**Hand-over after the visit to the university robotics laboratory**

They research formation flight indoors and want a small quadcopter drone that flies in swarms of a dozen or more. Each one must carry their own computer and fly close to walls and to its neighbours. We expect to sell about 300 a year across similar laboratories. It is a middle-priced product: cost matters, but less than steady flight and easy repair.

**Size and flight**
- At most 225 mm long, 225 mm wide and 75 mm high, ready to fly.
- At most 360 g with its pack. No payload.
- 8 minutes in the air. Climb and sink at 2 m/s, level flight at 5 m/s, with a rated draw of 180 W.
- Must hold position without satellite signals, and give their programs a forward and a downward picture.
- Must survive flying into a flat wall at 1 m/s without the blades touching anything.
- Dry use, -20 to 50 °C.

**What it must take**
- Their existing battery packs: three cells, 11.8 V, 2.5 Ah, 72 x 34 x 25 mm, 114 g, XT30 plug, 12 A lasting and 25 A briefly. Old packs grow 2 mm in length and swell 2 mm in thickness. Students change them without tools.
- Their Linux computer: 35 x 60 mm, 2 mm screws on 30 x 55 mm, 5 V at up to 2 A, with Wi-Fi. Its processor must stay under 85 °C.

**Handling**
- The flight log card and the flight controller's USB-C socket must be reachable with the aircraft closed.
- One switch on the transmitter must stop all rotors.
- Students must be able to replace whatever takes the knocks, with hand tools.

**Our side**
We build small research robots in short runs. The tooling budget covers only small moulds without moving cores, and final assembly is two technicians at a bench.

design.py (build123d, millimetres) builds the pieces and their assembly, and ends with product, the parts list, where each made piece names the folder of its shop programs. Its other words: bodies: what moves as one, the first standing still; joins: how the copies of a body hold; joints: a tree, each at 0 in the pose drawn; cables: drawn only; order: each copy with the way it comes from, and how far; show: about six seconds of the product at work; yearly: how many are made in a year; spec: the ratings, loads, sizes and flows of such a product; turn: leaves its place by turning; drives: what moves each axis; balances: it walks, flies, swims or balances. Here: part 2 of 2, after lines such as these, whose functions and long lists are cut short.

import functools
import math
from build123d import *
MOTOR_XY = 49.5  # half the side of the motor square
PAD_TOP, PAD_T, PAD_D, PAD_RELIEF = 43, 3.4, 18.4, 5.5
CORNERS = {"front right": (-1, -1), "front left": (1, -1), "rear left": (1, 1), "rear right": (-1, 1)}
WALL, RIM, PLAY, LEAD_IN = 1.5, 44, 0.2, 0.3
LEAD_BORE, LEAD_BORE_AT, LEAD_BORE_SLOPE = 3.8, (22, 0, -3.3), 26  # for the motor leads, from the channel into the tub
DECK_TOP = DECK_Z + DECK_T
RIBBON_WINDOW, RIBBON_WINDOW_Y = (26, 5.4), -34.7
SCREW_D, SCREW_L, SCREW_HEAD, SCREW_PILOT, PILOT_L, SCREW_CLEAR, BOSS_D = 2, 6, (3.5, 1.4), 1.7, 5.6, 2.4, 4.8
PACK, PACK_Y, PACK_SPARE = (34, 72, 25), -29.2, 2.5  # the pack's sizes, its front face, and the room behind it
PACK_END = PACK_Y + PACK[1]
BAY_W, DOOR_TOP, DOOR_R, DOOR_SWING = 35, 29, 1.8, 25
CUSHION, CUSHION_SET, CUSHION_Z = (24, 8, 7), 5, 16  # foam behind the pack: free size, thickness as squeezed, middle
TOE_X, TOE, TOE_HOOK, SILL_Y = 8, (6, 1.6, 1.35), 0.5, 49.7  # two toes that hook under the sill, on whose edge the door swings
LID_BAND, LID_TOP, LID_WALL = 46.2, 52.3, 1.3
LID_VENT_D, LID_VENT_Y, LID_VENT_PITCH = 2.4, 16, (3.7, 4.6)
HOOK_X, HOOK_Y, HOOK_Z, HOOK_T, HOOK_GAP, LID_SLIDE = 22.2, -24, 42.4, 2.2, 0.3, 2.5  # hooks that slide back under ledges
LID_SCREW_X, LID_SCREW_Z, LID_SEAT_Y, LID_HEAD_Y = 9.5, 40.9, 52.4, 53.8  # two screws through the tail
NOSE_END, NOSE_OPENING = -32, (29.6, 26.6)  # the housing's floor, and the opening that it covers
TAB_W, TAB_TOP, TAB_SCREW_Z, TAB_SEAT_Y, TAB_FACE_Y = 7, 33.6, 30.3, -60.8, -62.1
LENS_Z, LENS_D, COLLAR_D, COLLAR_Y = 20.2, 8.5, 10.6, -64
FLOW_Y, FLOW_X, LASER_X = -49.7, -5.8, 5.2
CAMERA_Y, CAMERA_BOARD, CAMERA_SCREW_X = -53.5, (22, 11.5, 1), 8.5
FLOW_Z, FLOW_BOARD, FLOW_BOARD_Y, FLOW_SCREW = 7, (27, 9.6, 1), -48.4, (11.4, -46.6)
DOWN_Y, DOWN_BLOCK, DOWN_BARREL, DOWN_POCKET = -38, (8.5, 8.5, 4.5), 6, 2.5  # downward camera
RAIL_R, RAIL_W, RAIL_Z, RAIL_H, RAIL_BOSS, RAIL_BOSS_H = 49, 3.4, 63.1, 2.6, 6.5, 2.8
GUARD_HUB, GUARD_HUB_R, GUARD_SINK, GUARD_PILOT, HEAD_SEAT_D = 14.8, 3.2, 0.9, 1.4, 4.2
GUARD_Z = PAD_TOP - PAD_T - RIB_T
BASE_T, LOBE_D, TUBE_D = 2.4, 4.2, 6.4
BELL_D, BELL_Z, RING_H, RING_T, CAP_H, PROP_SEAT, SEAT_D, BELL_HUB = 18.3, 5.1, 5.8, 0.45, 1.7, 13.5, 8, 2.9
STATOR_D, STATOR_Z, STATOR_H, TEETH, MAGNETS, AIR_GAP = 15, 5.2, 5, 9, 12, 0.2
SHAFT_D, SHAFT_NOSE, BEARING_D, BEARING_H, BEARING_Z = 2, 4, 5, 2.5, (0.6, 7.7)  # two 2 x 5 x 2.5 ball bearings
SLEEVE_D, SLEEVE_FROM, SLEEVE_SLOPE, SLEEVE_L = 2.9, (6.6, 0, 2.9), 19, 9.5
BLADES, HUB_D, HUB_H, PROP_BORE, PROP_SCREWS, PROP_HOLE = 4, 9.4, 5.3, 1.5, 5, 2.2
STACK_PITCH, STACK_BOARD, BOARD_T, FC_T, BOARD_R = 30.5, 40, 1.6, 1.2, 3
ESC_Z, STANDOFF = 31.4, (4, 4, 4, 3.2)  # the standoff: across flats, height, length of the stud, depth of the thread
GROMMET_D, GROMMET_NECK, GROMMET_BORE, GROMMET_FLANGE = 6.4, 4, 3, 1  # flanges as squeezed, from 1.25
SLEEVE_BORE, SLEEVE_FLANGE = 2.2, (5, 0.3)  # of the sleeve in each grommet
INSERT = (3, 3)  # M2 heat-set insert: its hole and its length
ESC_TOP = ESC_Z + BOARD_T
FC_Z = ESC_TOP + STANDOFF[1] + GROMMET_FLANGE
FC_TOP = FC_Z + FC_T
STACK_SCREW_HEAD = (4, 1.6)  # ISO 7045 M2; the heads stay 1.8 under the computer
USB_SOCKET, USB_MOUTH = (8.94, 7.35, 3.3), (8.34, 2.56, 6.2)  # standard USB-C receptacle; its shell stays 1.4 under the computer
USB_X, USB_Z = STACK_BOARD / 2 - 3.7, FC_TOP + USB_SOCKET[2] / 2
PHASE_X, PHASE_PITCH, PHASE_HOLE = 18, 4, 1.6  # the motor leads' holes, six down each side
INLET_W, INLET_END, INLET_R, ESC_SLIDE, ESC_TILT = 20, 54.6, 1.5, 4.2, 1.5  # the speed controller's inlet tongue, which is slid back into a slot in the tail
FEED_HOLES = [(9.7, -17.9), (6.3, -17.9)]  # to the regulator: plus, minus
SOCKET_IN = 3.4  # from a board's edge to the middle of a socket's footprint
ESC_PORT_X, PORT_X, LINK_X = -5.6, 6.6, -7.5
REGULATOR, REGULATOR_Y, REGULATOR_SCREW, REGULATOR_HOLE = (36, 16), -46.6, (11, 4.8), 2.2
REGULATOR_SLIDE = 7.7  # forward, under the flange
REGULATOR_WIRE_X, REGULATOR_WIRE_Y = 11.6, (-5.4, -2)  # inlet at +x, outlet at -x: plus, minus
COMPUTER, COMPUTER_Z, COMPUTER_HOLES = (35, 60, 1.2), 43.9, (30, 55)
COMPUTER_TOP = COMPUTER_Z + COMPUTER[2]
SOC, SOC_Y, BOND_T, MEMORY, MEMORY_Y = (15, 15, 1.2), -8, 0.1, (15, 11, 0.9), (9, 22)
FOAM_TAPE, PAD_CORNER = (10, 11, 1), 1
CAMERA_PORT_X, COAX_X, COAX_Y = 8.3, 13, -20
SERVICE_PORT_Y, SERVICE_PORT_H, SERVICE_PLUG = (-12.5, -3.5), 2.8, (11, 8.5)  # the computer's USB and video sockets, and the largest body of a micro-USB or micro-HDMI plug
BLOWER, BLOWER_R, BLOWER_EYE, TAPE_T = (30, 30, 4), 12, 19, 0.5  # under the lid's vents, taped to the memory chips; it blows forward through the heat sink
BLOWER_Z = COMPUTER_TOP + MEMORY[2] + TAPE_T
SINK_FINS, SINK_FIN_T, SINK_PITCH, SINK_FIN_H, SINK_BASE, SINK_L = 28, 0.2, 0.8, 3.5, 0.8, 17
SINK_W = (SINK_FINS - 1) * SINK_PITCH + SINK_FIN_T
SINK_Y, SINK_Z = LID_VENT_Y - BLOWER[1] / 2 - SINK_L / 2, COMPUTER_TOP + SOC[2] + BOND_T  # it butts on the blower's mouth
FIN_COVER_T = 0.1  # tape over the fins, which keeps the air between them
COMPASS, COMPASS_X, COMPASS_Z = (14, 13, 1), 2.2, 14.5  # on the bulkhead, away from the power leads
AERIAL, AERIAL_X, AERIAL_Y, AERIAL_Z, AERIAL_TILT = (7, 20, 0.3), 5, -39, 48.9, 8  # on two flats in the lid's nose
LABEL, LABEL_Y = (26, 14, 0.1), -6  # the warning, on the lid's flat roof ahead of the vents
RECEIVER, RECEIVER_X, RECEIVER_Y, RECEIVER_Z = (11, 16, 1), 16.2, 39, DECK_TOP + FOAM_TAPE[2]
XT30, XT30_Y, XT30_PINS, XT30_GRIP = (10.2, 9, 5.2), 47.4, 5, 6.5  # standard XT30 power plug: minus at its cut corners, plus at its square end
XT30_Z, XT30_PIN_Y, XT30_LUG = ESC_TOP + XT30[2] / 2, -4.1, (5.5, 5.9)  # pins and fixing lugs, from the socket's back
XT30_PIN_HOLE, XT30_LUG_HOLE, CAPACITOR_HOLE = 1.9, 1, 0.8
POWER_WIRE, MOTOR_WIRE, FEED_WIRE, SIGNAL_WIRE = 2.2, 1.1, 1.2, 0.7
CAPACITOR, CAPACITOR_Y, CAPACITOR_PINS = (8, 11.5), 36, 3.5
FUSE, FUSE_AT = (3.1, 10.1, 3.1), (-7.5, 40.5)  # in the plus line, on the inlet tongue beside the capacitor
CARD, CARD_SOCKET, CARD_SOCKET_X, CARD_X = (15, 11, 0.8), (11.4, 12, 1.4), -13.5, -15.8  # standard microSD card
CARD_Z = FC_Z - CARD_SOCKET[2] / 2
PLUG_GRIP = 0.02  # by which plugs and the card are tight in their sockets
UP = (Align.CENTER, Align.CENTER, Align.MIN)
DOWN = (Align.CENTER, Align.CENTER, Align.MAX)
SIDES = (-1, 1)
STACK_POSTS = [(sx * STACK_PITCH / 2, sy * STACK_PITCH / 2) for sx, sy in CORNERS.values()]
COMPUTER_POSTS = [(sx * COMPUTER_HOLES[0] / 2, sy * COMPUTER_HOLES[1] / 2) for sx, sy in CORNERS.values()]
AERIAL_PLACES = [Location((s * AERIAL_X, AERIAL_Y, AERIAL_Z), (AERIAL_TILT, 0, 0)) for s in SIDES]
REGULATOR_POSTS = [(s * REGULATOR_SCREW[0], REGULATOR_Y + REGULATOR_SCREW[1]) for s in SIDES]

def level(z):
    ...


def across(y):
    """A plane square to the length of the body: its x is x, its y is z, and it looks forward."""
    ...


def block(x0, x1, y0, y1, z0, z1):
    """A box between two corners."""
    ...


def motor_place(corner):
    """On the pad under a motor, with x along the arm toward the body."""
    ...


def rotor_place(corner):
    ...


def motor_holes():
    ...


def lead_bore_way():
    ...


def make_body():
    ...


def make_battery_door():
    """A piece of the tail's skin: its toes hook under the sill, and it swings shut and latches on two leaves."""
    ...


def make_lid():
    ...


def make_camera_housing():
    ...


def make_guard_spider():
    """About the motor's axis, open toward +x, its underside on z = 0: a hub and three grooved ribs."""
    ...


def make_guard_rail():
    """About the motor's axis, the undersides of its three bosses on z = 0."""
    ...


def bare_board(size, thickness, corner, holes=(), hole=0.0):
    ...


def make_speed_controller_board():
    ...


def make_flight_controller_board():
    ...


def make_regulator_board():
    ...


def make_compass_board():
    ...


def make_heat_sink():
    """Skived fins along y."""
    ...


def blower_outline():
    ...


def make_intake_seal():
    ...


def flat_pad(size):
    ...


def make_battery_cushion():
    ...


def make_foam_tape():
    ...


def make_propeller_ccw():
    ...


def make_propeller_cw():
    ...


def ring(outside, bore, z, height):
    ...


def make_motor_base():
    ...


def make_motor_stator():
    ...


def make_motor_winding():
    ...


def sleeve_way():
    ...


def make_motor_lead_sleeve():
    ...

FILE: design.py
def make_motor_bell():
    cap_z, bore = BELL_Z + RING_H, BELL_D / 2 - RING_T
    with BuildPart() as bell:
        with BuildSketch(Plane.XZ):
            Polygon((SHAFT_D / 2, PROP_SEAT - BELL_HUB), (SEAT_D / 2 - 0.2, PROP_SEAT - BELL_HUB), (SEAT_D / 2 - 0.2, cap_z + 1), (bore - 1, cap_z + 0.9), (bore, cap_z), (bore, BELL_Z), (BELL_D / 2, BELL_Z),
                    (BELL_D / 2, cap_z - 0.15), (BELL_D / 2 - 0.15, cap_z), (BELL_D / 2, cap_z + 0.15), (BELL_D / 2, cap_z + 0.8), (BELL_D / 2 - 1, cap_z + CAP_H),
                    (SEAT_D / 2, PROP_SEAT - 0.5), (SEAT_D / 2, PROP_SEAT), (SHAFT_D / 2, PROP_SEAT), align=None)
        revolve(axis=Axis.Z)
        with BuildSketch(level(cap_z)) as windows:
            Circle(bore - 1.2)
            Circle(SEAT_D / 2 + 0.4, mode=Mode.SUBTRACT)
            with PolarLocations(bore / 2, 6):
                Rectangle(bore, 1.3, mode=Mode.SUBTRACT)
            fillet(windows.vertices(), 0.6)
        extrude(amount=3, mode=Mode.SUBTRACT)
        with Locations((0, 0, PROP_SEAT)), PolarLocations(PROP_SCREWS / 2, 2):
            Cylinder(SCREW_D / 2, BELL_HUB, align=DOWN, mode=Mode.SUBTRACT)
        add(ring(SHAFT_D + 0.8, SHAFT_D, BEARING_Z[1] + BEARING_H, 0.6))  # bears on the inner ring only
    return bell.part


def make_motor_magnets():
    """Twelve arcs in their film of glue."""
    outside = BELL_D / 2 - RING_T
    with BuildPart() as magnets:
        with BuildSketch(level(STATOR_Z)):
            Circle(outside - 0.1)
            with PolarLocations(outside, MAGNETS, 180 / MAGNETS):
                Rectangle(3, 1, mode=Mode.SUBTRACT)
            Circle(STATOR_D / 2 + AIR_GAP, mode=Mode.SUBTRACT)
        extrude(amount=STATOR_H)
        add(ring(2 * outside, 2 * outside - 0.3, STATOR_Z, STATOR_H))
    return magnets.part


def make_motor_shaft():
    with BuildPart() as shaft:
        with Locations((0, 0, -0.9)):
            Cylinder(SHAFT_D / 2, PROP_SEAT + 0.9, align=UP)
        with Locations((0, 0, PROP_SEAT)):
            Cylinder(PROP_BORE / 2, SHAFT_NOSE, align=UP)
        chamfer(shaft.edges().group_by(Axis.Z)[-1], 0.3)
        add(ring(3, 1.5, BEARING_Z[0] - 0.7, 0.4), mode=Mode.SUBTRACT)  # the clip's groove
    return shaft.part


def make_motor_bearing_outer():
    return ring(BEARING_D, SHAFT_D + 1.06, 0, BEARING_H)


def make_motor_bearing_inner():
    return ring(SHAFT_D + 1, SHAFT_D, 0, BEARING_H)


def make_motor_washer():
    return ring(SHAFT_D + 0.9, SHAFT_D, BEARING_Z[0] - 0.3, 0.3)


def make_motor_clip():
    with BuildPart() as clip:
        add(ring(4, 1.5, BEARING_Z[0] - 0.7, 0.4))
        add(block(0, 3, -0.6, 0.6, -1, 1), mode=Mode.SUBTRACT)
    return clip.part


# Other bought parts

def make_cap_screw(length):
    """ISO 4762 M2."""
    with BuildPart() as screw:
        Cylinder(1.9, 2, align=UP)
        chamfer(screw.edges().group_by(Axis.Z)[-1], 0.2)
        Cylinder(SCREW_D / 2, length, align=DOWN)
        with BuildSketch(level(2)):
            RegularPolygon(0.75, 6, major_radius=False)
        extrude(amount=-1.1, mode=Mode.SUBTRACT)
    return screw.part


def make_pan_screw(head_d, head_h):
    with BuildPart() as screw:
        Cylinder(head_d / 2, head_h, align=UP)
        fillet(screw.edges().group_by(Axis.Z)[-1], 0.7)
        Cylinder(SCREW_D / 2, SCREW_L, align=DOWN)
        with BuildSketch(level(head_h)):
            Rectangle(2, 0.5)
            Rectangle(0.5, 2)
        extrude(amount=-0.9, mode=Mode.SUBTRACT)
    return screw.part


def make_insert():
    return ring(INSERT[0], SCREW_D, -INSERT[1], INSERT[1])


def make_standoff():
    """M2, male below and female above."""
    flats, height, stud, thread = STANDOFF
    with BuildPart() as standoff:
        with BuildSketch():
            RegularPolygon(flats / 2, 6, major_radius=False)
        extrude(amount=height)
        Cylinder(SCREW_D / 2, stud, align=DOWN)
        with Locations((0, 0, height)):
            Cylinder(SCREW_D / 2, thread, align=DOWN, mode=Mode.SUBTRACT)
    return standoff.part


def make_grommet():
    with BuildPart() as grommet:
        add(ring(GROMMET_D, GROMMET_BORE, -GROMMET_FLANGE, GROMMET_FLANGE))
        add(ring(GROMMET_NECK, GROMMET_BORE, 0, FC_T))
        add(ring(GROMMET_D, GROMMET_BORE, FC_T, GROMMET_FLANGE))
    return grommet.part


def make_grommet_sleeve():
    """The screw clamps through it, and its length sets the grommet's squeeze."""
    with BuildPart() as sleeve:
        add(ring(GROMMET_BORE, SLEEVE_BORE, -GROMMET_FLANGE, FC_T + 2 * GROMMET_FLANGE))
        add(ring(SLEEVE_FLANGE[0], SLEEVE_BORE, FC_T + GROMMET_FLANGE, SLEEVE_FLANGE[1]))
    return sleeve.part


def signal_plug_nose(ways, grip=0.0):
    return block(-ways / 2 - 0.5 - grip, ways / 2 + 0.5 + grip, -2.6, 0.6, 0.5 - grip, 2.4 + grip)


def make_signal_socket(ways):
    """JST SH, 1 mm pitch, side entry, its mouth toward -y."""
    with BuildPart() as socket:
        add(block(-ways / 2 - 1, ways / 2 + 1, -2.6, 1.7, 0, 2.9))
        add(signal_plug_nose(ways), mode=Mode.SUBTRACT)
    return socket.part


def make_signal_plug(ways):
    with BuildPart() as plug:
        add(signal_plug_nose(ways, PLUG_GRIP))
        add(block(-ways / 2 - 1, ways / 2 + 1, -4.2, -2.6, 0.2, 2.7))
    return plug.part


def make_usb_socket():
    """It stands on its board, the mouth toward +x."""
    width, length, height = USB_SOCKET
    with BuildPart() as socket:
        with BuildSketch(Plane((length / 2, 0, height / 2), x_dir=(0, 1, 0), z_dir=(1, 0, 0))) as shell:
            RectangleRounded(width, height, 1.4)
        extrude(amount=-length)
        with BuildSketch(*shell.workplanes):
            SlotOverall(*USB_MOUTH[:2])
            Rectangle(6.7, 0.7, mode=Mode.SUBTRACT)
        extrude(amount=-USB_MOUTH[2], mode=Mode.SUBTRACT)
    return socket.part


def make_card_socket():
    """It hangs under its board, the mouth toward -x."""
    with BuildPart() as socket:
        Box(*CARD_SOCKET, align=DOWN)
        with Locations((CARD_X - CARD_SOCKET_X, 0, -CARD_SOCKET[2] / 2)):
            Box(CARD[0], CARD[1] - 2 * PLUG_GRIP, CARD[2] - 2 * PLUG_GRIP, mode=Mode.SUBTRACT)
    return socket.part


def make_log_card():
    with BuildPart() as card:
        Box(*CARD)
        add(block(-CARD[0] / 2, 0.8 - CARD[0] / 2, -CARD[1] / 2, CARD[1] / 2, -CARD[2] / 2 - 0.25, 0))  # ridge for a fingernail
    return card.part


def xt30_outline(inset):
    """Keyed by two cut corners, which mark the minus pole."""
    x, z = XT30[0] / 2 - inset, XT30[2] / 2 - inset
    return Polygon((-x, -z), (x - 1.1, -z), (x, 1.1 - z), (x, z - 1.1), (x - 1.1, z), (-x, z), align=None)


def make_power_socket():
    """XT30PW-M: it lies on its board, held by two bent pins and two lugs, with its mouth toward +y."""
    board, pin = -XT30[2] / 2, XT30_PIN_HOLE / 2 - 0.05
    with BuildPart() as socket:
        with BuildSketch(across(0)):
            xt30_outline(0)
        extrude(amount=-XT30[1])
        with BuildSketch(across(XT30[1])):
            xt30_outline(0.7)
            with GridLocations(XT30_PINS, 0, 2, 1):
                Circle(1, mode=Mode.SUBTRACT)
        extrude(amount=5.5, mode=Mode.SUBTRACT)
        with BuildSketch(across(0)):
            with GridLocations(XT30_PINS, 0, 2, 1):
                Circle(pin - 0.1)
        extrude(amount=-XT30_PIN_Y)
        with Locations((0, XT30_PIN_Y, pin)), GridLocations(XT30_PINS, 0, 2, 1):
            Cylinder(pin, pin - board + BOARD_T + 0.8, align=DOWN)
        for s in SIDES:
            add(block(s * (XT30[0] / 2 - 0.3), s * (XT30_LUG[0] + 0.5), XT30_LUG[1] - 1.5, XT30_LUG[1] + 1.1, board, 0))
        with Locations((0, XT30_LUG[1], board)), GridLocations(2 * XT30_LUG[0], 0, 2, 1):
            Cylinder(XT30_LUG_HOLE / 2 - 0.05, BOARD_T + 0.6, align=DOWN)
    return socket.part


def make_battery_plug():
    with BuildPart() as plug:
        with BuildSketch(across(XT30[1])):
            xt30_outline(0)
        extrude(amount=-XT30_GRIP)
        with BuildSketch(across(XT30[1])):
            xt30_outline(0.7 - PLUG_GRIP)
            with GridLocations(XT30_PINS, 0, 2, 1):
                Circle(1, mode=Mode.SUBTRACT)
        extrude(amount=5.4)
    return plug.part


def make_battery():
    with BuildPart() as pack:
        Box(*PACK, align=(Align.CENTER, Align.MIN, Align.MIN))
        fillet(pack.edges(), 2)
        add(block(-5.5, 5.5, PACK[1], PACK[1] + 4, 4.5, 10))  # balance plug, taped to the end
    return pack.part


def make_capacitor():
    with BuildPart() as can:
        Cylinder(CAPACITOR[0] / 2, CAPACITOR[1], align=UP)
        fillet(can.edges().filter_by(GeomType.CIRCLE), 0.5)
        with GridLocations(CAPACITOR_PINS, 0, 2, 1):
            Cylinder(CAPACITOR_HOLE / 2 - 0.1, BOARD_T + 0.8, align=DOWN)
    return can.part


def make_fuse():
    """A ceramic tube between two square caps, lying along y."""
    with BuildPart() as fuse:
        with Locations((0, 0, FUSE[2] / 2)):
            Box(FUSE[0] - 0.2, FUSE[1] - 0.2, FUSE[2] - 0.2)
        with GridLocations(0, FUSE[1] - 2, 1, 2):
            Box(FUSE[0], 2, FUSE[2], align=UP)
    return fuse.part


def make_computer_board():
    return bare_board(COMPUTER[:2], COMPUTER[2], 2, COMPUTER_POSTS, 2.2)


def make_computer_chips():
    """Processor, memory and storage, on their solder mask."""
    with BuildPart() as chips:
        add(block(-9, 9, SOC_Y - SOC[1] / 2 - 0.5, MEMORY_Y[1] + MEMORY[1] / 2 + 0.5, 0, 0.05))
        with Locations((0, SOC_Y)):
            Box(*SOC, align=UP)
        with Locations(*[(0, y) for y in MEMORY_Y]):
            Box(*MEMORY, align=UP)
    return chips.part


def make_computer_radio():
    """The Wi-Fi module's can between its two coaxial sockets."""
    with BuildPart() as radio:
        add(block(-6, 6, COAX_Y - 4.5, COAX_Y + 3.5, 0, 1.2))
        add(block(-COAX_X - 1.5, COAX_X + 1.5, COAX_Y - 1.5, COAX_Y + 1.5, 0, 0.3))
        with Locations(*[(s * COAX_X, COAX_Y) for s in SIDES]):
            Cylinder(1, 2.5, align=UP)
    return radio.part


def make_computer_ribbon_socket():
    with BuildPart() as socket:
        add(block(-4.4, 4.4, 0, 3.5, 0, 1.2))
    return socket.part


def make_computer_port():
    """A USB or video socket, its mouth toward +x."""
    with BuildPart() as port:
        with BuildSketch(Plane.YZ):
            with Locations((0, SERVICE_PORT_H / 2)):
                RectangleRounded(7.5, SERVICE_PORT_H, 1)
        extrude(amount=-5.5)
        with BuildSketch(Plane.YZ):
            with Locations((0, SERVICE_PORT_H / 2)):
                RectangleRounded(6.9, 2.2, 0.7)
                Rectangle(5, 0.6, mode=Mode.SUBTRACT)
        extrude(amount=-4, mode=Mode.SUBTRACT)
    return port.part


def make_blower():
    """It draws air through the eye in its top, and blows it out toward -y."""
    skin, wheel = 0.4, BLOWER[0] / 2 - 2.5
    with BuildPart() as blower:
        extrude(blower_outline(), BLOWER[2])
        with BuildSketch(level(skin)):
            Circle(wheel + 1.3)
            Rectangle(SINK_W, BLOWER[1], align=(Align.CENTER, Align.MAX))
        extrude(amount=BLOWER[2] - 2 * skin, mode=Mode.SUBTRACT)
        with Locations((0, 0, BLOWER[2])):
            Cylinder(BLOWER_EYE / 2, skin, align=DOWN, mode=Mode.SUBTRACT)
        Cylinder(4.5, BLOWER[2] - skin, align=UP)
        with BuildSketch(level(2 * skin)):
            with PolarLocations(0, 17):
                Rectangle(wheel, 0.4, align=(Align.MIN, Align.CENTER))
        extrude(amount=BLOWER[2] - 4 * skin)
    return blower.part


def make_thermal_tape():
    return flat_pad((*MEMORY[:2], TAPE_T))


def make_thermal_adhesive():
    return flat_pad((*SOC[:2], BOND_T))


def make_fin_cover():
    with BuildPart() as cover:
        Box(SINK_W, SINK_L, FIN_COVER_T, align=UP)
    return cover.part


def make_aerial():
    return flat_pad(AERIAL)


def make_warning_label():
    return flat_pad(LABEL)


def make_front_camera_lens():
    """Holder and barrel, looking along +z from the board's face."""
    front = CAMERA_Y - COLLAR_Y
    with BuildPart() as lens:
        Box(10, 10, 3.5, align=UP)
        with BuildSketch(Plane.XZ):
            with BuildLine():
                Polyline((0.9, front - 0.7), (1.9, front), (LENS_D / 2 - 0.4, front), (LENS_D / 2, front - 0.4), (LENS_D / 2, 0), (0, 0), (0, front - 0.5))
                RadiusArc((0, front - 0.5), (0.9, front - 0.7), 2.2)
            make_face()
        revolve(axis=Axis.Z)
        with BuildSketch(level(front)):  # the serrated rim by which it is focused
            with PolarLocations(LENS_D / 2, 48):
                RegularPolygon(0.2, 4)
        extrude(amount=-1.5, mode=Mode.SUBTRACT)
    return lens.part


def make_front_camera_board():
    return bare_board(CAMERA_BOARD[:2], CAMERA_BOARD[2], 1, [(s * CAMERA_SCREW_X, 0) for s in SIDES], 2.2)


def make_downward_camera():
    with BuildPart() as camera:
        Box(*DOWN_BLOCK, align=UP)
        Cylinder(DOWN_BARREL / 2, WALL - 0.5, align=DOWN)
        with Locations((0, 0, 0.5 - WALL)):
            Cone(1.4, 0.7, 0.5, align=UP, mode=Mode.SUBTRACT)
    return camera.part


def make_flow_sensor():
    """Board, flow lens and laser rangefinder, both looking down."""
    with BuildPart() as sensor:
        add(bare_board(FLOW_BOARD[:2], FLOW_BOARD[2], 1.5, [(s * FLOW_SCREW[0], FLOW_SCREW[1] - FLOW_BOARD_Y) for s in SIDES], 2.2))
        with Locations((FLOW_X, FLOW_Y - FLOW_BOARD_Y)):
            Box(5.5, 5.5, 1.5, align=DOWN)
            Cylinder(2.1, 3.8, align=DOWN)
        with Locations((LASER_X, FLOW_Y - FLOW_BOARD_Y)):
            Box(5.5, 3.2, 3.4, align=DOWN)
        with Locations((FLOW_X, -1, FLOW_BOARD[2])):
            Box(4, 4, 0.9, align=UP)
    return sensor.part


def make_receiver():
    with BuildPart() as receiver:
        Box(*RECEIVER, align=UP)
        with Locations((1, -1, RECEIVER[2])):
            Box(5, 5, 0.9, align=UP)
        with Locations((0, 6, RECEIVER[2])):  # ceramic aerial
            Box(3.5, 3, 4, align=UP)
    return receiver.part


# Places of the signal sockets: mouth toward -y as built, so turned for the tail and flipped for an underside
EDGE = STACK_BOARD / 2 - SOCKET_IN
COMPASS_SEAT = Location(Plane((COMPASS_X, NOSE_END + PLAY, COMPASS_Z), x_dir=(-1, 0, 0), z_dir=(0, -1, 0)))
COMPASS_PLACE = COMPASS_SEAT * Pos(0, 0, FOAM_TAPE[2])
PORTS_8 = {"speed controller": Location((ESC_PORT_X, -EDGE, ESC_TOP)), "motor outputs": Location((ESC_PORT_X, -EDGE, FC_TOP))}
# The compass runs on 3.3 V, so its lead has five-way plugs, which enter none of the four-way sockets with 5 V
PORTS_5 = {"compass bus": Location((PORT_X, -EDGE, FC_TOP)), "compass": COMPASS_PLACE * Pos(0, SOCKET_IN - COMPASS[1] / 2, COMPASS[2])}
PORTS_4 = {
    "flow": Location((PORT_X, -EDGE, FC_Z), (0, 180, 0)),
    "computer link": Location((LINK_X, EDGE, FC_Z), (180, 0, 0)),
    "radio": Location((PORT_X, EDGE, FC_TOP), (0, 0, 180)),
}
SPARE_PORT, BLOWER_PORT = (Location((SOCKET_IN - COMPUTER[0] / 2, y, COMPUTER_TOP), (0, 0, -90)) for y in (-12, -5))
COMPUTER_PORTS = {
    "computer power": Location((0, SOCKET_IN - COMPUTER[1] / 2, COMPUTER_TOP)),
    "computer serial": Location((LINK_X, COMPUTER[1] / 2 - SOCKET_IN, COMPUTER_Z), (180, 0, 0)),
    "blower": BLOWER_PORT,
}
FLOW_PORT = Location((0, FLOW_BOARD_Y + FLOW_BOARD[1] / 2 - SOCKET_IN, FLOW_Z + FLOW_BOARD[2]), (0, 0, 180))
PLUGS_4 = PORTS_4 | COMPUTER_PORTS | {"flow module": FLOW_PORT}
CCW, CW = ("front right", "rear left"), ("front left", "rear right")

if __name__ == "__main__":
    spider, rail, ccw, cw = make_guard_spider(), make_guard_rail(), make_propeller_ccw(), make_propeller_cw()
    base, stator, winding, sleeve, outer, inner = make_motor_base(), make_motor_stator(), make_motor_winding(), make_motor_lead_sleeve(), make_motor_bearing_outer(), make_motor_bearing_inner()
    bell, magnets, shaft, washer, clip = make_motor_bell(), make_motor_magnets(), make_motor_shaft(), make_motor_washer(), make_motor_clip()
    motor_screw, prop_screw, stack_screw, screw = make_cap_screw(8), make_cap_screw(8), make_pan_screw(*STACK_SCREW_HEAD), make_pan_screw(*SCREW_HEAD)
    insert, standoff, grommet, grommet_sleeve, tape, aerial = make_insert(), make_standoff(), make_grommet(), make_grommet_sleeve(), make_foam_tape(), make_aerial()
    socket_4, socket_8, plug_4, plug_8, computer_socket = make_signal_socket(4), make_signal_socket(8), make_signal_plug(4), make_signal_plug(8), make_signal_socket(4)
    socket_5, plug_5 = make_signal_socket(5), make_signal_plug(5)
    ribbon_socket, port, thermal_tape = make_computer_ribbon_socket(), make_computer_port(), make_thermal_tape()
    assembly = Compound(children=[
        Location() * make_body(),  # Body-1
        Location() * make_lid(),  # Lid-1
        Location() * make_camera_housing(),  # Camera housing-1
        Location() * make_battery_door(),  # Battery door-1
        *[motor_place(c) * Pos(0, 0, GUARD_Z - PAD_TOP) * spider for c in CORNERS],  # Guard spider
        *[motor_place(c) * Pos(0, 0, RAIL_Z - PAD_TOP) * rail for c in CORNERS],  # Guard rail
        *[rotor_place(c) * Pos(0, 0, PROP_SEAT) * ccw for c in CCW],  # Propeller CCW
        *[rotor_place(c) * Pos(0, 0, PROP_SEAT) * cw for c in CW],  # Propeller CW
        *[rotor_place(c) * Pos(s * PROP_SCREWS / 2, 0, PROP_SEAT + HUB_H) * prop_screw for c in CORNERS for s in SIDES],  # Propeller screw with nylon patch
        *[motor_place(c) * base for c in CORNERS],  # Motor base
        *[motor_place(c) * stator for c in CORNERS],  # Motor stator
        *[motor_place(c) * winding for c in CORNERS],  # Motor winding
        *[motor_place(c) * sleeve for c in CORNERS],  # Motor lead sleeve
        *[motor_place(c) * Pos(0, 0, z) * outer for c in CORNERS for z in BEARING_Z],  # Motor bearing outer ring
        *[rotor_place(c) * Pos(0, 0, z) * inner for c in CORNERS for z in BEARING_Z],  # Motor bearing inner ring
        *[rotor_place(c) * bell for c in CORNERS],  # Motor bell
        *[rotor_place(c) * magnets for c in CORNERS],  # Motor magnets
        *[rotor_place(c) * shaft for c in CORNERS],  # Motor shaft
        *[rotor_place(c) * washer for c in CORNERS],  # Motor washer
        *[rotor_place(c) * clip for c in CORNERS],  # Motor clip
        *[motor_place(c) * hole * Location((0, 0, GUARD_Z + GUARD_SINK - PAD_TOP), (180, 0, 0)) * motor_screw for c in CORNERS for hole in motor_holes()],  # Motor screw with nylon patch
        Location((0, 0, ESC_Z)) * make_speed_controller_board(),  # Speed controller board-1
        Location((0, 0, FC_Z)) * make_flight_controller_board(),  # Flight controller board-1
        *[Location((x, y, ESC_Z)) * insert for x, y in STACK_POSTS],  # Insert
        *[Location((x, y, ESC_TOP)) * standoff for x, y in STACK_POSTS],  # Standoff
        *[Location((x, y, FC_Z)) * grommet for x, y in STACK_POSTS],  # Grommet
        *[Location((x, y, FC_Z)) * grommet_sleeve for x, y in STACK_POSTS],  # Grommet sleeve
        *[Location((x, y, FC_TOP + GROMMET_FLANGE + SLEEVE_FLANGE[1])) * stack_screw for x, y in STACK_POSTS],  # Stack screw with thread lock
        *[place * socket_8 for place in PORTS_8.values()],  # Eight-way socket
        *[place * plug_8 for place in PORTS_8.values()],  # Eight-way plug
        *[place * socket_5 for place in PORTS_5.values()],  # Five-way socket
        *[place * plug_5 for place in PORTS_5.values()],  # Five-way plug
        *[place * socket_4 for place in PORTS_4.values()],  # Four-way socket
        *[place * plug_4 for place in PLUGS_4.values()],  # Four-way plug
        Location((USB_X, 0, FC_TOP)) * make_usb_socket(),  # USB socket-1
        Location((CARD_SOCKET_X, 0, FC_Z)) * make_card_socket(),  # Card socket-1
        Location((CARD_X, 0, CARD_Z)) * make_log_card(),  # Log card-1
        Location((0, REGULATOR_Y, ESC_Z)) * make_regulator_board(),  # Regulator board-1
        Location((0, 0, COMPUTER_Z)) * make_computer_board(),  # Computer board-1
        Location((0, 0, COMPUTER_TOP)) * make_computer_chips(),  # Computer chips-1
        Location((0, 0, COMPUTER_TOP)) * make_computer_radio(),  # Computer Wi-Fi module-1
        *[place * computer_socket for place in (*COMPUTER_PORTS.values(), SPARE_PORT)],  # Computer socket
        *[Location((s * CAMERA_PORT_X, -COMPUTER[1] / 2, COMPUTER_TOP)) * ribbon_socket for s in SIDES],  # Computer ribbon socket
        *[Location((COMPUTER[0] / 2 - 0.5, y, COMPUTER_TOP)) * port for y in SERVICE_PORT_Y],  # Computer port
        Location((0, SOC_Y, SINK_Z - BOND_T)) * make_thermal_adhesive(),  # Thermal adhesive-1
        Location((0, SINK_Y, SINK_Z)) * make_heat_sink(),  # Heat sink-1
        Location((0, SINK_Y, SINK_Z + SINK_BASE + SINK_FIN_H)) * make_fin_cover(),  # Fin cover-1

        *[Location((0, y, BLOWER_Z - TAPE_T)) * thermal_tape for y in MEMORY_Y],  # Thermal tape
        Location((0, LID_VENT_Y, BLOWER_Z)) * make_blower(),  # Blower-1
        Location((0, LID_VENT_Y, BLOWER_Z + BLOWER[2])) * make_intake_seal(),  # Intake seal-1
        COMPASS_PLACE * make_compass_board(),  # Compass board-1
        COMPASS_SEAT * tape,  # Foam tape-1
        Location((RECEIVER_X, RECEIVER_Y, DECK_TOP)) * tape,  # Foam tape-2
        Location((RECEIVER_X, RECEIVER_Y, RECEIVER_Z)) * make_receiver(),  # Receiver-1
        *[place * aerial for place in AERIAL_PLACES],  # Wi-Fi aerial
        Location((0, LABEL_Y, LID_TOP)) * make_warning_label(),  # Warning label-1
        Location((0, CAMERA_Y, LENS_Z), (90, 0, 0)) * make_front_camera_lens(),  # Front camera lens-1
        Location((0, CAMERA_Y + CAMERA_BOARD[2], LENS_Z), (90, 0, 0)) * make_front_camera_board(),  # Front camera board-1
        Location((0, DOWN_Y, WALL)) * make_downward_camera(),  # Downward camera-1
        Location((0, FLOW_BOARD_Y, FLOW_Z)) * make_flow_sensor(),  # Flow and laser sensor-1
        FLOW_PORT * make_signal_socket(4),  # Flow sensor socket-1
        Location((0, XT30_Y, XT30_Z)) * make_power_socket(),  # Power socket-1
        Location((0, XT30_Y, XT30_Z)) * make_battery_plug(),  # Battery plug-1
        Location((0, CAPACITOR_Y, ESC_TOP)) * make_capacitor(),  # Capacitor-1
        Location((*FUSE_AT, ESC_TOP)) * make_fuse(),  # Fuse-1
        Location((0, PACK_Y, WALL)) * make_battery(),  # Battery-1
        Location((0, PACK_END + CUSHION_SET, CUSHION_Z), (90, 0, 0)) * make_battery_cushion(),  # Battery cushion-1
        Location((0, TAB_FACE_Y, TAB_SCREW_Z), (90, 0, 20)) * screw,  # Small screw-1
        *[Location((s * LID_SCREW_X, LID_HEAD_Y, LID_SCREW_Z), (-90, 0, 0)) * screw for s in SIDES],  # Small screw
        *[Location((s * CAMERA_SCREW_X, CAMERA_Y + CAMERA_BOARD[2], LENS_Z), (-90, 0, 0)) * screw for s in SIDES],  # Small screw
        *[Location((s * FLOW_SCREW[0], FLOW_SCREW[1], FLOW_Z + FLOW_BOARD[2])) * screw for s in SIDES],  # Small screw
        *[Location((x, y, ESC_TOP)) * screw for x, y in REGULATOR_POSTS],  # Small screw
        *[Location((x, y, COMPUTER_TOP)) * screw for x, y in COMPUTER_POSTS],  # Small screw
    ])


def copies(name, *numbers):
    return [f"{name}-{n}" for n in numbers]


def made(name, material, finish):
    return {name: {"folder": name.lower().replace(" ", "_"), "material": material, "finish": finish}}


def tapped(places, z0, z1):
    return [{"male": False, "d": SCREW_D, "pitch": 0.4, "from": [x, y, z0], "to": [x, y, z1]} for x, y in places]


def fixed_motor(n):
    return [f"Motor base-{n}", f"Motor stator-{n}", f"Motor winding-{n}", f"Motor lead sleeve-{n}", *copies("Motor bearing outer ring", 2 * n - 1, 2 * n)]


def turning_motor(n):
    return [f"Motor bell-{n}", f"Motor magnets-{n}", f"Motor shaft-{n}", f"Motor washer-{n}", f"Motor clip-{n}", *copies("Motor bearing inner ring", 2 * n - 1, 2 * n)]


def put(names, way=(0, 0, 1), travel=40):
    return {"put": [names] if isinstance(names, str) else names, "from": list(way), "travel": travel}


def plug_in(name, way):
    """A signal plug comes down in front of its socket, and is pushed home."""
    return {"put": [name], "path": [[5 * v for v in way], [0, 0, 25]]}


ROTORS = list(enumerate(CORNERS, 1))
PROPELLER = {c: f"Propeller {hand}-{k}" for hand, pair in (("CCW", CCW), ("CW", CW)) for k, c in enumerate(pair, 1)}
MOTOR = "brushless outrunner motor 1505, 4500 KV, 15 A, sensorless, shaft 1.5"
SBC = "single-board computer 35 x 60, 4 GB, 32 GB, Wi-Fi 6, 5 V 2 A"
CAMERA = "camera module 2 MP, MIPI, wide dynamic range, 8.5 mm lens"
FLOW_MODULE = "optical flow and laser rangefinder module, 5 V, serial"
COMPUTER_PARTS = ["Computer board-1", "Computer chips-1", "Computer Wi-Fi module-1", *copies("Computer socket", 1, 2, 3, 4), *copies("Computer ribbon socket", 1, 2), *copies("Computer port", 1, 2)]
FORWARD, AFT, LEFT, RIGHT, ABOVE, BELOW = (0, -1, 0), (0, 1, 0), (1, 0, 0), (-1, 0, 0), (0, 0, 1), (0, 0, -1)

PLUGS = PORTS_8 | PORTS_5 | PLUGS_4
PACK_BEND = 7  # radius of the loop in the pack's leads
WAY_X, WAY_Z = 21.3, ESC_TOP + 2  # the motor leads run between the stack and the wall
SLACK_Z = {-1: 31.5, 1: 40.5}  # their bows, front and rear, let the speed controller be soldered and unsoldered above the rim


def wire(d, colour, *stops):
    """Each stop is a point and the way that the wire runs there."""
    return {"d": d, "finish": f"{colour} rubber", "through": [["frame", [round(v, 2) for v in Vector(at)], [round(v, 3) for v in Vector(way).normalized()]] for at, way in stops]}


def pin(plug, x, leaving=True):
    """Where a wire leaves or enters the back of a plug."""
    at, behind = ((PLUGS[plug] * Pos(x, y, 1.45)).position for y in (-4.2, -5.2))
    return at, behind - at if leaving else at - behind


def beside(at, way, across_by, up_by=0.0):
    """A stop moved square to its way: level to the right, and upward."""
    right = Vector(way).cross(Vector(ABOVE)).normalized()
    return Vector(at) + right * across_by + right.cross(Vector(way).normalized()) * up_by, way


def loom(plug, colours, middle, end=None):
    """Signal wires from a plug, side by side through the middle stops, to another plug or to pads at the last stop.

    Each stop is a point, the way that the loom runs there, and the way in which its wires are spread.
    """
    wires = []
    for k, colour in enumerate(colours):
        x = k - (len(colours) - 1) / 2
        stops = [(Vector(at) + Vector(spread) * x, way) for at, way, spread in middle]
        if colour:
            wires.append(wire(SIGNAL_WIRE, colour, pin(plug, x), *stops, *([pin(end, x, False)] if end else [])))
    return wires


def ribbon(side, *stops):
    """From a camera, folded so that the nose can be drawn off, up through the deck to the computer."""
    x = side * CAMERA_PORT_X
    return wire(0.3, "amber", *stops, ((x, RIBBON_WINDOW_Y, DECK_TOP), ABOVE), ((x, RIBBON_WINDOW_Y, 42), ABOVE), ((x, -COMPUTER[1] / 2, COMPUTER_TOP + 0.6), AFT))


def motor_leads(corner):
    """Out of the sleeve, down the arm's bore, and in a bow along the wall to the speed controller."""
    sx, sy = CORNERS[corner]
    place = motor_place(corner)

    def on_arm(at, way):
        return (place * Pos(at)).position, (place * Pos(way)).position - place.position

    along = (0, -sy, 0)
    trunk = [on_arm(Vector(SLEEVE_FROM) + sleeve_way() * SLEEVE_L, sleeve_way()), on_arm(Vector(LEAD_BORE_AT) + lead_bore_way() * 6.5, lead_bore_way()),
             ((sx * 20.2, sy * 35.3, 35.2), along), ((sx * 20.8, sy * 26.5, SLACK_Z[sy]), along), ((sx * WAY_X, sy * 17.5, WAY_Z), along)]
    leads = []
    for row, (inward, up) in zip((2.5, 1.5, 0.5), ((0.6, -0.35), (-0.6, -0.35), (0, 0.7))):
        y = sy * row * PHASE_PITCH
        over = [((sx * 19.6, y + sy * 7, WAY_Z + up), (-0.1 * sx, -sy, 0))] * (row < 1)
        leads.append(wire(MOTOR_WIRE, "black", *[beside(*stop, inward * sx * sy, up) for stop in trunk], *over, ((sx * PHASE_X, y, ESC_TOP + 0.3), (-0.45 * sx, -0.7 * sy, -0.45))))
    return leads


def on_regulator(side, pole):
    return side * REGULATOR_WIRE_X, REGULATOR_Y + REGULATOR_WIRE_Y[pole], ESC_TOP


POLES, SERIAL = ("red", "black"), ("red", "yellow", "white", "black")
XT30_LEADS = [-XT30_PINS / 2, XT30_PINS / 2]  # plus at the square end, minus at the cut corners
LINK_TURN = COMPUTER[1] / 2 + 2.5
PLUG_BACK = XT30_Y + XT30[1] + XT30_GRIP
CABLES = [
    *[lead for corner in CORNERS for lead in motor_leads(corner)],
    # Pack to its plug, through the door's notch
    *[wire(POWER_WIRE, colour, ((x, PACK_END, XT30_Z - 2 * PACK_BEND), AFT), ((x, PLUG_BACK, XT30_Z - 2 * PACK_BEND), AFT), ((x, PLUG_BACK + PACK_BEND, XT30_Z - PACK_BEND), ABOVE), ((x, PLUG_BACK, XT30_Z), FORWARD))
      for colour, x in zip(POLES, XT30_LEADS)],
    # Speed controller to the regulator, and the regulator to the computer on two pins a pole
    *[wire(FEED_WIRE, POLES[pole], ((x, y, ESC_TOP + FEED_WIRE / 2), FORWARD), ((10.6 - 1.4 * pole, -27.5, ESC_TOP + 1.1), (0.25, -1, 0.12)), ((14 - 1.4 * pole, -36, ESC_TOP + 3.1), (0, -1, 0.35)),
           ((12, on_regulator(1, pole)[1] + 5.5, ESC_TOP + 6.7 - 1.7 * pole), (-0.1, -1, 0)), (on_regulator(1, pole), BELOW)) for pole, (x, y) in enumerate(FEED_HOLES)],
    *[wire(SIGNAL_WIRE, POLES[k // 2], pin("computer power", k - 1.5), ((1.1 * k - 2.9, -37.5, 43.7 - 0.45 * k), (-0.4, -1, -0.5)),
           (Vector(on_regulator(-1, k // 2)) + (2.6 + 1.1 * (k % 2), 3.4, 7 - 1.6 * (k // 2)), (-0.8, -1, -0.2)), (Vector(on_regulator(-1, k // 2)) + (0.7 * (k % 2) - 0.35, 0, 0), BELOW)) for k in range(4)],
    # Flight controller to the speed controller, computer, compass, flow module and receiver
    *loom("motor outputs", (*POLES, "black", "yellow", *["white"] * 4), [((ESC_PORT_X, -24.5, FC_TOP + 1.45), FORWARD, LEFT), ((ESC_PORT_X, -27.7, (ESC_TOP + FC_TOP) / 2 + 1.45), BELOW, LEFT), ((ESC_PORT_X, -24.5, ESC_TOP + 1.45), AFT, LEFT)], "speed controller"),
    *loom("computer link", (None, *SERIAL[1:]), [((LINK_X, LINK_TURN, FC_Z - 1.45), AFT, LEFT), ((LINK_X, LINK_TURN + (COMPUTER_Z - FC_Z) / 2, (FC_Z + COMPUTER_Z) / 2 - 1.45), ABOVE, LEFT),
                                                 ((LINK_X, LINK_TURN, COMPUTER_Z - 1.45), FORWARD, LEFT)], "computer serial"),
    *loom("compass bus", (*SERIAL, "black"), [((4.5, -30, 40), (-0.3, -1, -0.5), LEFT), ((3, -34.5, 33), BELOW, (0.3, -0.9, 0)), ((COMPASS_X, -35, 27.5), BELOW, (-0.7, -0.6, 0))], "compass"),
    *loom("flow", SERIAL, [((2, -28.5, 35), (-0.7, -1, -0.35), (-0.8, 0.4, 0)), ((-2.6, -34.3, 29), (-0.1, -0.2, -1), RIGHT), ((-2.6, -41, 23.5), (0, -1, -0.1), RIGHT), ((-2.6, -47, 19.5), BELOW, RIGHT),
                           ((-1.5, -42.5, 15.7), AFT, RIGHT), ((0, -38.8, 12.5), BELOW, RIGHT)], "flow module"),
    *loom("radio", SERIAL, [((7.6, 29.5, 40.2), (0.3, 1, -0.45), (-0.95, 0.3, 0)), ((RECEIVER_X - 4.2, RECEIVER_Y - 3.5, RECEIVER_Z + RECEIVER[2]), (0.25, 0.15, -1), AFT)]),
    # Computer to its blower
    *loom("blower", (POLES[0], None, None, POLES[1]), [((-21.1, -0.5, COMPUTER_TOP + 1.1), AFT, (-0.27, 0, 0)), ((-BLOWER[0] / 2, LID_VENT_Y - 5, BLOWER_Z + 0.8), (1, 0.4, 0.25), (0, 0.3, 0))]),
    ribbon(1, ((3, CAMERA_Y + CAMERA_BOARD[2], LENS_Z), AFT), ((6, -48.5, 16), BELOW), ((CAMERA_PORT_X, -44.5, 12), AFT), ((CAMERA_PORT_X, -40.5, 17), (0, 0.2, 1))),
    ribbon(-1, ((-3.5, DOWN_Y, WALL + DOWN_BLOCK[2]), ABOVE), ((-7, -42, 13), (-0.3, -1, 0.5)), ((-CAMERA_PORT_X, -47, 18.5), ABOVE), ((-CAMERA_PORT_X, -41, 23), (0, 1, 0.15))),
    # The aerials' coaxial leads, looped so that the lid can be lifted and they can be unplugged
    *[wire(0.8, "black", ((s * COAX_X, COAX_Y - 1, COMPUTER_TOP + 2), FORWARD), ((s * COAX_X, -31, COMPUTER_TOP + 2), FORWARD), ((s * 13.5, -44, 44), (-0.3 * s, -1, -0.1)), ((s * 9, -51.5, 44.8), (-s, -0.3, 0.3)),
           ((place * Pos(0, 2.5 - AERIAL[1] / 2, -0.4)).position, (-0.1 * s, 1, 0.2))) for s, place in zip(SIDES, AERIAL_PLACES)],
]

product = {
    "name": "Micro swarm quadcopter drone",
    "yearly": 300,
    "pieces": {
        **made("Body", "PA12", "#8f9092 paint"),  # carbon-filled PA12, 4.5 GPa or more
        **made("Battery door", "PA12", "#8f9092 paint"),
        **made("Guard spider", "PA6-GF30", "#9d9ea0 plastic"),
        **made("Guard rail", "PA6-GF30", "#9d9ea0 plastic"),
        **made("Lid", "PA12", "#f1f1ec plastic"),
        **made("Camera housing", "PA12", "#e9e9e3 plastic"),
        **made("Speed controller board", "FR4", "black"),
        **made("Flight controller board", "FR4", "black"),
        **made("Regulator board", "FR4", "black"),
        **made("Compass board", "FR4", "green"),
        **made("Heat sink", "aluminium 6063-T6", "black anodised"),
        **made("Battery cushion", "foam", "black foam"),
        **made("Foam tape", "foam", "grey foam"),
        **made("Intake seal", "foam", "grey foam"),
        **{f"Propeller {hand}": {"bought": f"propeller 3 x 2.8 inch, four blades, {hand}, bore 1.5, two M2 holes, balanced", "material": "PC", "finish": "#38383a plastic", "grams": 1.5} for hand in ("CCW", "CW")},
        "Motor base": {"bought": MOTOR, "material": "aluminium 7075", "finish": "black anodised", "grams": 1.3, "threads": tapped([tuple(h.position)[:2] for h in motor_holes()], 0, BASE_T)},
        "Motor stator": {"bought": MOTOR, "material": "electrical steel", "finish": "dark green paint", "grams": 2.6},
        "Motor winding": {"bought": MOTOR, "material": "copper", "finish": "copper", "grams": 2.2},
        "Motor lead sleeve": {"bought": MOTOR, "material": "polyolefin", "finish": "black plastic", "grams": 0.3},
        "Motor bearing outer ring": {"bought": MOTOR, "material": "bearing steel", "finish": "steel", "grams": 0.13},
        "Motor bearing inner ring": {"bought": MOTOR, "material": "bearing steel", "finish": "steel", "grams": 0.06},
        "Motor bell": {"bought": MOTOR, "material": "aluminium and steel", "finish": "black anodised", "grams": 2.4, "threads": tapped([(s * PROP_SCREWS / 2, 0) for s in SIDES], PROP_SEAT, PROP_SEAT - BELL_HUB)},
        "Motor magnets": {"bought": MOTOR, "material": "neodymium", "finish": "nickel", "grams": 1.6},
        "Motor shaft": {"bought": MOTOR, "material": "hardened steel", "finish": "steel", "grams": 0.4},
        "Motor washer": {"bought": MOTOR, "material": "brass", "finish": "brass", "grams": 0.01},
        "Motor clip": {"bought": MOTOR, "material": "spring steel", "finish": "blackened steel", "grams": 0.03},
        "Motor screw with nylon patch": {"bought": "ISO4762 M2x8", "finish": "nickel"},
        "Propeller screw with nylon patch": {"bought": "ISO4762 M2x8", "finish": "nickel"},
        "Stack screw with thread lock": {"bought": "ISO7045 M2x6"},
        "Small screw": {"bought": "thread-forming pan head screw 2 x 6, cross recess", "material": "steel", "finish": "zinc steel", "grams": 0.2,
                        "threads": [{"male": True, "d": SCREW_D, "pitch": -0.6, "from": [0, 0, 0], "to": [0, 0, -SCREW_L]}]},
        "Insert": {"bought": "INSERT M2x3"},
        "Standoff": {"bought": "hexagon standoff M2, male and female, 4 high, stud 4, brass", "material": "brass", "finish": "brass", "grams": 0.5,
                     "threads": [{"male": True, "d": SCREW_D, "pitch": 0.4, "from": [0, 0, 0], "to": [0, 0, -STANDOFF[2]]}, *tapped([(0, 0)], STANDOFF[1], STANDOFF[1] - STANDOFF[3])]},
        "Grommet": {"bought": "damping grommet for a 4 mm hole, bore 3, silicone", "material": "silicone", "finish": "blue rubber", "grams": 0.12},
        "Grommet sleeve": {"bought": "flanged sleeve for M2, 3.2 long, bore 2.2, outside 3, flange 5, brass", "material": "brass", "finish": "brass", "grams": 0.12},
        "Eight-way socket": {"bought": "JST SH socket SM08B-SRSS-TB", "material": "PA9T with tinned contacts", "finish": "ivory plastic", "grams": 0.2},
        "Five-way socket": {"bought": "JST SH socket SM05B-SRSS-TB", "material": "PA9T with tinned contacts", "finish": "ivory plastic", "grams": 0.12},
        "Four-way socket": {"bought": "JST SH socket SM04B-SRSS-TB", "material": "PA9T with tinned contacts", "finish": "ivory plastic", "grams": 0.1},
        "Eight-way plug": {"bought": "JST SH plug SHR-08V-S", "material": "PBT", "finish": "white plastic", "grams": 0.1},
        "Five-way plug": {"bought": "JST SH plug SHR-05V-S", "material": "PBT", "finish": "white plastic", "grams": 0.08},
        "Four-way plug": {"bought": "JST SH plug SHR-04V-S", "material": "PBT", "finish": "white plastic", "grams": 0.07},
        "USB socket": {"bought": "USB-C receptacle GCT USB4105", "material": "stainless steel and LCP", "finish": "nickel", "grams": 0.5},
        "Card socket": {"bought": "microSD socket Molex 104031-0811", "material": "stainless steel and LCP", "finish": "nickel", "grams": 0.3},
        "Log card": {"bought": "microSD card 32 GB", "material": "epoxy", "finish": "black plastic", "grams": 0.25},
        "Computer board": {"bought": SBC, "material": "FR4", "finish": "#1d5a38 plastic", "grams": 9},
        "Computer chips": {"bought": SBC, "material": "epoxy", "finish": "black plastic", "grams": 2.5},
        "Computer Wi-Fi module": {"bought": SBC, "material": "nickel silver", "finish": "nickel", "grams": 0.8},
        "Computer socket": {"bought": SBC, "material": "PA9T", "finish": "ivory plastic", "grams": 0.1},
        "Computer ribbon socket": {"bought": SBC, "material": "LCP", "finish": "ivory plastic", "grams": 0.1},
        "Computer port": {"bought": SBC, "material": "stainless steel", "finish": "nickel", "grams": 0.6},
        "Thermal adhesive": {"bought": "thermal epoxy, 1.4 W/mK, bond line 0.1", "material": "epoxy", "finish": "grey plastic", "grams": 0.05},
        "Thermal tape": {"bought": "thermal pad 15 x 11 x 0.5, adhesive on both sides", "material": "acrylic foam", "finish": "white plastic", "grams": 0.1},
        "Fin cover": {"bought": "polyimide tape 0.1, self-adhesive, cut to length", "material": "polyimide", "finish": "amber plastic", "grams": 0.05},
        "Blower": {"bought": "blower fan 30 x 30 x 4, 5 V 0.75 W, 0.6 l/s free, 120 Pa shut, with lead", "material": "LCP and stainless steel", "finish": "black plastic", "grams": 4},
        "Receiver": {"bought": "radio receiver 2.4 GHz, 11 x 16, 5 V, with ceramic aerial", "material": "FR4", "finish": "#1d3f7a plastic", "grams": 1.2},
        "Wi-Fi aerial": {"bought": "flexible Wi-Fi antenna 20 x 7, self-adhesive, with coaxial lead", "material": "polyimide", "finish": "black plastic", "grams": 0.1},
        "Warning label": {"bought": "warning label 26 x 14, self-adhesive, printed: KEEP HANDS AWAY UNTIL THE ROTORS STOP", "material": "polyester", "finish": "yellow plastic", "grams": 0.05},
        "Front camera lens": {"bought": CAMERA, "material": "PC", "finish": "black plastic", "grams": 2},
        "Front camera board": {"bought": CAMERA, "material": "FR4", "finish": "#1d5a38 plastic", "grams": 1.2},
        "Downward camera": {"bought": "camera module 2 MP, MIPI, 8.5 x 8.5, with ribbon", "material": "PC", "finish": "black plastic", "grams": 1},
        "Flow and laser sensor": {"bought": FLOW_MODULE, "material": "FR4", "finish": "black plastic", "grams": 2},
        "Flow sensor socket": {"bought": FLOW_MODULE, "material": "PA9T", "finish": "ivory plastic", "grams": 0.1},
        "Power socket": {"bought": "XT30PW-M right-angle board connector, 30 A", "material": "PA6 with gilt brass pins", "finish": "yellow plastic", "grams": 1.5},
        "Battery plug": {"bought": "XT30 female connector, 30 A", "material": "PA6", "finish": "yellow plastic", "grams": 1},
        "Capacitor": {"bought": "electrolytic capacitor 470 uF 25 V, low ESR, 8 x 11.5", "material": "aluminium", "finish": "black plastic", "grams": 1.1},
        "Fuse": {"bought": "surface-mount fuse 40 A, 10.1 x 3.1 x 3.1", "material": "ceramic", "finish": "white plastic", "grams": 0.3},
        "Battery": {"bought": "lithium polymer battery pack 3S, 11.8 V, 2.5 Ah, 25 A, 72 x 34 x 25, with balance lead", "material": "pouch cells", "finish": "#2a4a8c plastic", "grams": 113},  # 114 with its plug
    },
    "bodies": {"frame": ["Body-1"], **{f"{c} rotor": [*turning_motor(n), PROPELLER[c], *copies("Propeller screw with nylon patch", 2 * n - 1, 2 * n)] for n, c in ROTORS}},
    "joints": [{"name": f"{c} rotor", "type": "hinge", "on": "frame", "moves": f"{c} rotor", "at": [sx * MOTOR_XY, sy * MOTOR_XY, PAD_TOP + STATOR_Z], "axis": [0, 0, 1]} for c, (sx, sy) in CORNERS.items()],
    "drives": [{"joint": f"{c} rotor", "by": [f"Motor stator-{n}", f"Motor magnets-{n}"], "rated": 0.013, "peak": 0.031, "speed": 53000 * 6, "brake": False} for n, c in ROTORS],  # speed unloaded
    "balances": True,
    "joins": [
        *[[insert, "Body-1", "press"] for insert in copies("Insert", 1, 2, 3, 4)],  # melted in and held by their knurl
        *[[f"Guard rail-{n}", f"Guard spider-{n}", "weld"] for n, _ in ROTORS],  # ultrasonically, by a shear joint at each of the three tenons
        *[[part, "Speed controller board-1", "solder"] for part in ("Eight-way socket-1", "Power socket-1", "Capacitor-1", "Fuse-1")], ["Eight-way socket-2", "Flight controller board-1", "solder"],
        *[[socket, "Flight controller board-1", "solder"] for socket in ("Five-way socket-1", *copies("Four-way socket", 1, 2, 3))], ["Five-way socket-2", "Compass board-1", "solder"],
        *[[socket, "Flight controller board-1", "solder"] for socket in ("USB socket-1", "Card socket-1")], ["Front camera lens-1", "Front camera board-1", "glue"],
        # The card and the plugs are held by their sockets' sprung contacts, and pull out by hand
        ["Log card-1", "Card socket-1", "press"], ["Battery plug-1", "Power socket-1", "press"],
        *[[f"{ways}-way plug-{n}", f"{ways}-way socket-{n}", "press"] for ways in ("Eight", "Five") for n in (1, 2)],
        *[[f"Four-way plug-{n}", socket, "press"] for n, socket in enumerate(copies("Four-way socket", 1, 2, 3) + copies("Computer socket", 1, 2, 3) + ["Flow sensor socket-1"], 1)],
        ["Flow sensor socket-1", "Flow and laser sensor-1", "solder"],
        *[[part, "Computer board-1", "solder"] for part in COMPUTER_PARTS[1:]],
        ["Thermal adhesive-1", "Computer chips-1", "glue"], ["Heat sink-1", "Thermal adhesive-1", "glue"],
        # Tapes, seal, aerials, label and the cushion stick by their own adhesive
        ["Fin cover-1", "Heat sink-1", "glue"], ["Intake seal-1", "Blower-1", "glue"],
        ["Foam tape-1", "Body-1", "glue"], ["Compass board-1", "Foam tape-1", "glue"], ["Foam tape-2", "Body-1", "glue"], ["Receiver-1", "Foam tape-2", "glue"],
        *[[tape, part, "glue"] for tape in copies("Thermal tape", 1, 2) for part in ("Computer chips-1", "Blower-1")],
        ["Wi-Fi aerial-1", "Lid-1", "glue"], ["Wi-Fi aerial-2", "Lid-1", "glue"], ["Warning label-1", "Lid-1", "glue"], ["Battery cushion-1", "Battery door-1", "glue"],
        ["Downward camera-1", "Camera housing-1", "glue"],
        ["Battery door-1", "Body-1", "snap"],
    ],
    # Pack rail: 3S pack, 11.8 V (13.3 full), 12 A steady and 25 A briefly; 18 AWG and the XT30 plug to the speed controller, through its 40 A fuse and 0.5 milliohm shunt, with 470 uF across it.
    #   The fuse is there for a short only: neither an overload nor a protection chip may cut the motors in the air. The flight controller reads volts and amperes instead: it eases the throttles
    #   to hold the pack to 25 A at first, which lifts 2.4 times the weight, then to its lasting 12 A, and lands at 3.3 V a cell. Left plugged in, the motors beep until the plug is pulled.
    #   Each motor: its own three-phase bridge (15 A) on the speed controller, three 24 AWG leads; back EMF takes an encoder's place, and the bridge brakes.
    #   Hover takes 13,500 rpm, 0.78 N and 8.5 mN m a rotor, and about 9 A in all. Each bridge reports its speed on its throttle line, holds its duty
    #   to what gives 15 A (31 mN m) at that speed, up to 26,000 rpm and 2.9 N, and switches off if its rotor stalls.
    #   Flight controller: pack through a 1 A fuse, two grounds, the current signal and four throttle lines by the eight-way loom.
    # 5 V, 3 A from the regulator board, behind a 3 A fuse: the computer (2 A at most), which feeds its blower, both cameras by their ribbons and the aerials by coaxial leads.
    #   Against 70 Pa the blower draws 0.22 l/s through the lid's vents and drives it through the heat sink and out at the nose: 5.2 K/W from the processor to outside air of 50 C.
    # 5 V, 1 A from the flight controller's power module: flow and laser module, and receiver, each by a four-way serial loom.
    # 3.3 V, 0.5 A on the flight controller: its own sensors, and the compass by the five-way I2C loom, which has two grounds.
    # Stop: the transmitter's switch, through the receiver, takes the throttle off all four bridges; pulling the XT30 plug, outside the tail, isolates them.
    "cables": CABLES,
    "order": [
        {"put": ["Body-1"]},
        put(copies("Insert", 1, 2, 3, 4)),
        *[step for n, c in ROTORS for step in (
            {"group": f"{c} guard", "steps": [{"put": [f"Guard spider-{n}"]}, put(f"Guard rail-{n}", travel=10)]},
            put(fixed_motor(n) + turning_motor(n)), put(f"@{c} guard", BELOW, 70), put(copies("Motor screw with nylon patch", *range(4 * n - 3, 4 * n + 1)), BELOW, 20))],
        {"group": "receiver", "steps": [{"put": ["Receiver-1"]}, put("Foam tape-2", BELOW, 10)]},
        {"put": ["@receiver"], "path": [[0, 0, 2], [-RECEIVER_X / 2, 0, 0], [0, 0, 30]]},
        put("Foam tape-1", FORWARD),
        {"group": "compass", "steps": [{"put": ["Compass board-1"]}, put("Five-way socket-2", FORWARD, 10)]},
        put("@compass", FORWARD),
        put("Five-way plug-2"),
        {"group": "speed controller", "steps": [{"put": ["Speed controller board-1"]}, put(["Eight-way socket-1", "Power socket-1", "Capacitor-1", "Fuse-1"])]},
        {"put": ["@speed controller"], "turn": {"at": [0, INLET_END, ESC_Z], "axis": list(RIGHT), "angle": ESC_TILT}, "path": [[0, -ESC_SLIDE, 0], [0, 0, 30]]},  # the motor leads are soldered on while it is held above the rim
        put(copies("Standoff", 1, 2, 3, 4)),
        plug_in("Eight-way plug-1", FORWARD),
        {"group": "flight controller", "steps": [
            {"put": ["Flight controller board-1"]}, put(["Eight-way socket-2", "USB socket-1", "Five-way socket-1", "Four-way socket-3"]), put([*copies("Four-way socket", 1, 2), "Card socket-1"], BELOW),
            put(copies("Grommet", 1, 2, 3, 4)), put(copies("Grommet sleeve", 1, 2, 3, 4))]},
        put("@flight controller"),
        put(copies("Stack screw with thread lock", 1, 2, 3, 4)),
        *[plug_in(name, FORWARD) for name in ("Four-way plug-1", "Five-way plug-1", "Eight-way plug-2")],
        *[plug_in(name, AFT) for name in copies("Four-way plug", 2, 3)],
        put("Log card-1", RIGHT, 25),
        {"put": ["Regulator board-1"], "path": [[0, 0, 0.5], [0, REGULATOR_SLIDE, 0], [0, 0, 30]]},
        put(copies("Small screw", 8, 9)),
        {"group": "computer", "steps": [{"put": COMPUTER_PARTS}, put(copies("Thermal tape", 1, 2)), put("Blower-1"), put("Thermal adhesive-1"), put("Heat sink-1"),
                                        put("Fin cover-1"), put("Intake seal-1"), put("Four-way plug-6", RIGHT, 10)]},
        put("@computer"),
        put(copies("Small screw", 10, 11, 12, 13)),
        plug_in("Four-way plug-4", FORWARD),
        plug_in("Four-way plug-5", AFT),
        {"group": "nose", "steps": [
            {"put": ["Camera housing-1"]}, put(["Flow and laser sensor-1", "Flow sensor socket-1"]), put("Downward camera-1"), put(copies("Small screw", 6, 7)), put("Four-way plug-7", AFT, 10),
            put(["Front camera lens-1", "Front camera board-1"], AFT), put(copies("Small screw", 4, 5), AFT)]},
        put("@nose", FORWARD),
        put("Small screw-1", FORWARD, 15),
        {"group": "lid", "steps": [{"put": ["Lid-1"]}, put(copies("Wi-Fi aerial", 1, 2), BELOW, 20), put("Warning label-1", travel=20)]},
        {"put": ["@lid"], "path": [[0, -LID_SLIDE, 0], [0, 0, 30]]},
        put(copies("Small screw", 2, 3), AFT, 15),
        put(list(PROPELLER.values()), travel=20),
        put(copies("Propeller screw with nylon patch", *range(1, 9)), travel=20),
        put("Battery-1", AFT, 100),
        {"group": "door", "steps": [{"put": ["Battery door-1"]}, put("Battery cushion-1", FORWARD, 10)]},
        {"put": ["@door"], "turn": {"at": [0, SILL_Y, WALL], "axis": list(RIGHT), "angle": DOOR_SWING}, "path": [[0, 0.8, 1.8], [0, 25, 0]]},
        put("Battery plug-1", AFT, 30),
    ],
    "show": [
        {"move": {f"{c} rotor": 360 * turns * (1 if c in CCW else -1) for c, turns in zip(CORNERS, row)}, "seconds": 2, "steady": True}
        for row in ((1, 1, 1, 1), (5, 5, 5, 5), (11, 9, 11, 9))
    ],
    "spec": {"size": [200, 200, None], "grams": 319, "volts": 11.8, "watts": 180, "run_hours": 0.13, "celsius": [-20, 50],
             "loads": [{"on": f"Motor base-{n}", "newtons": 3.1, "way": list(ABOVE)} for n, _ in ROTORS]},  # thrust at full throttle
}
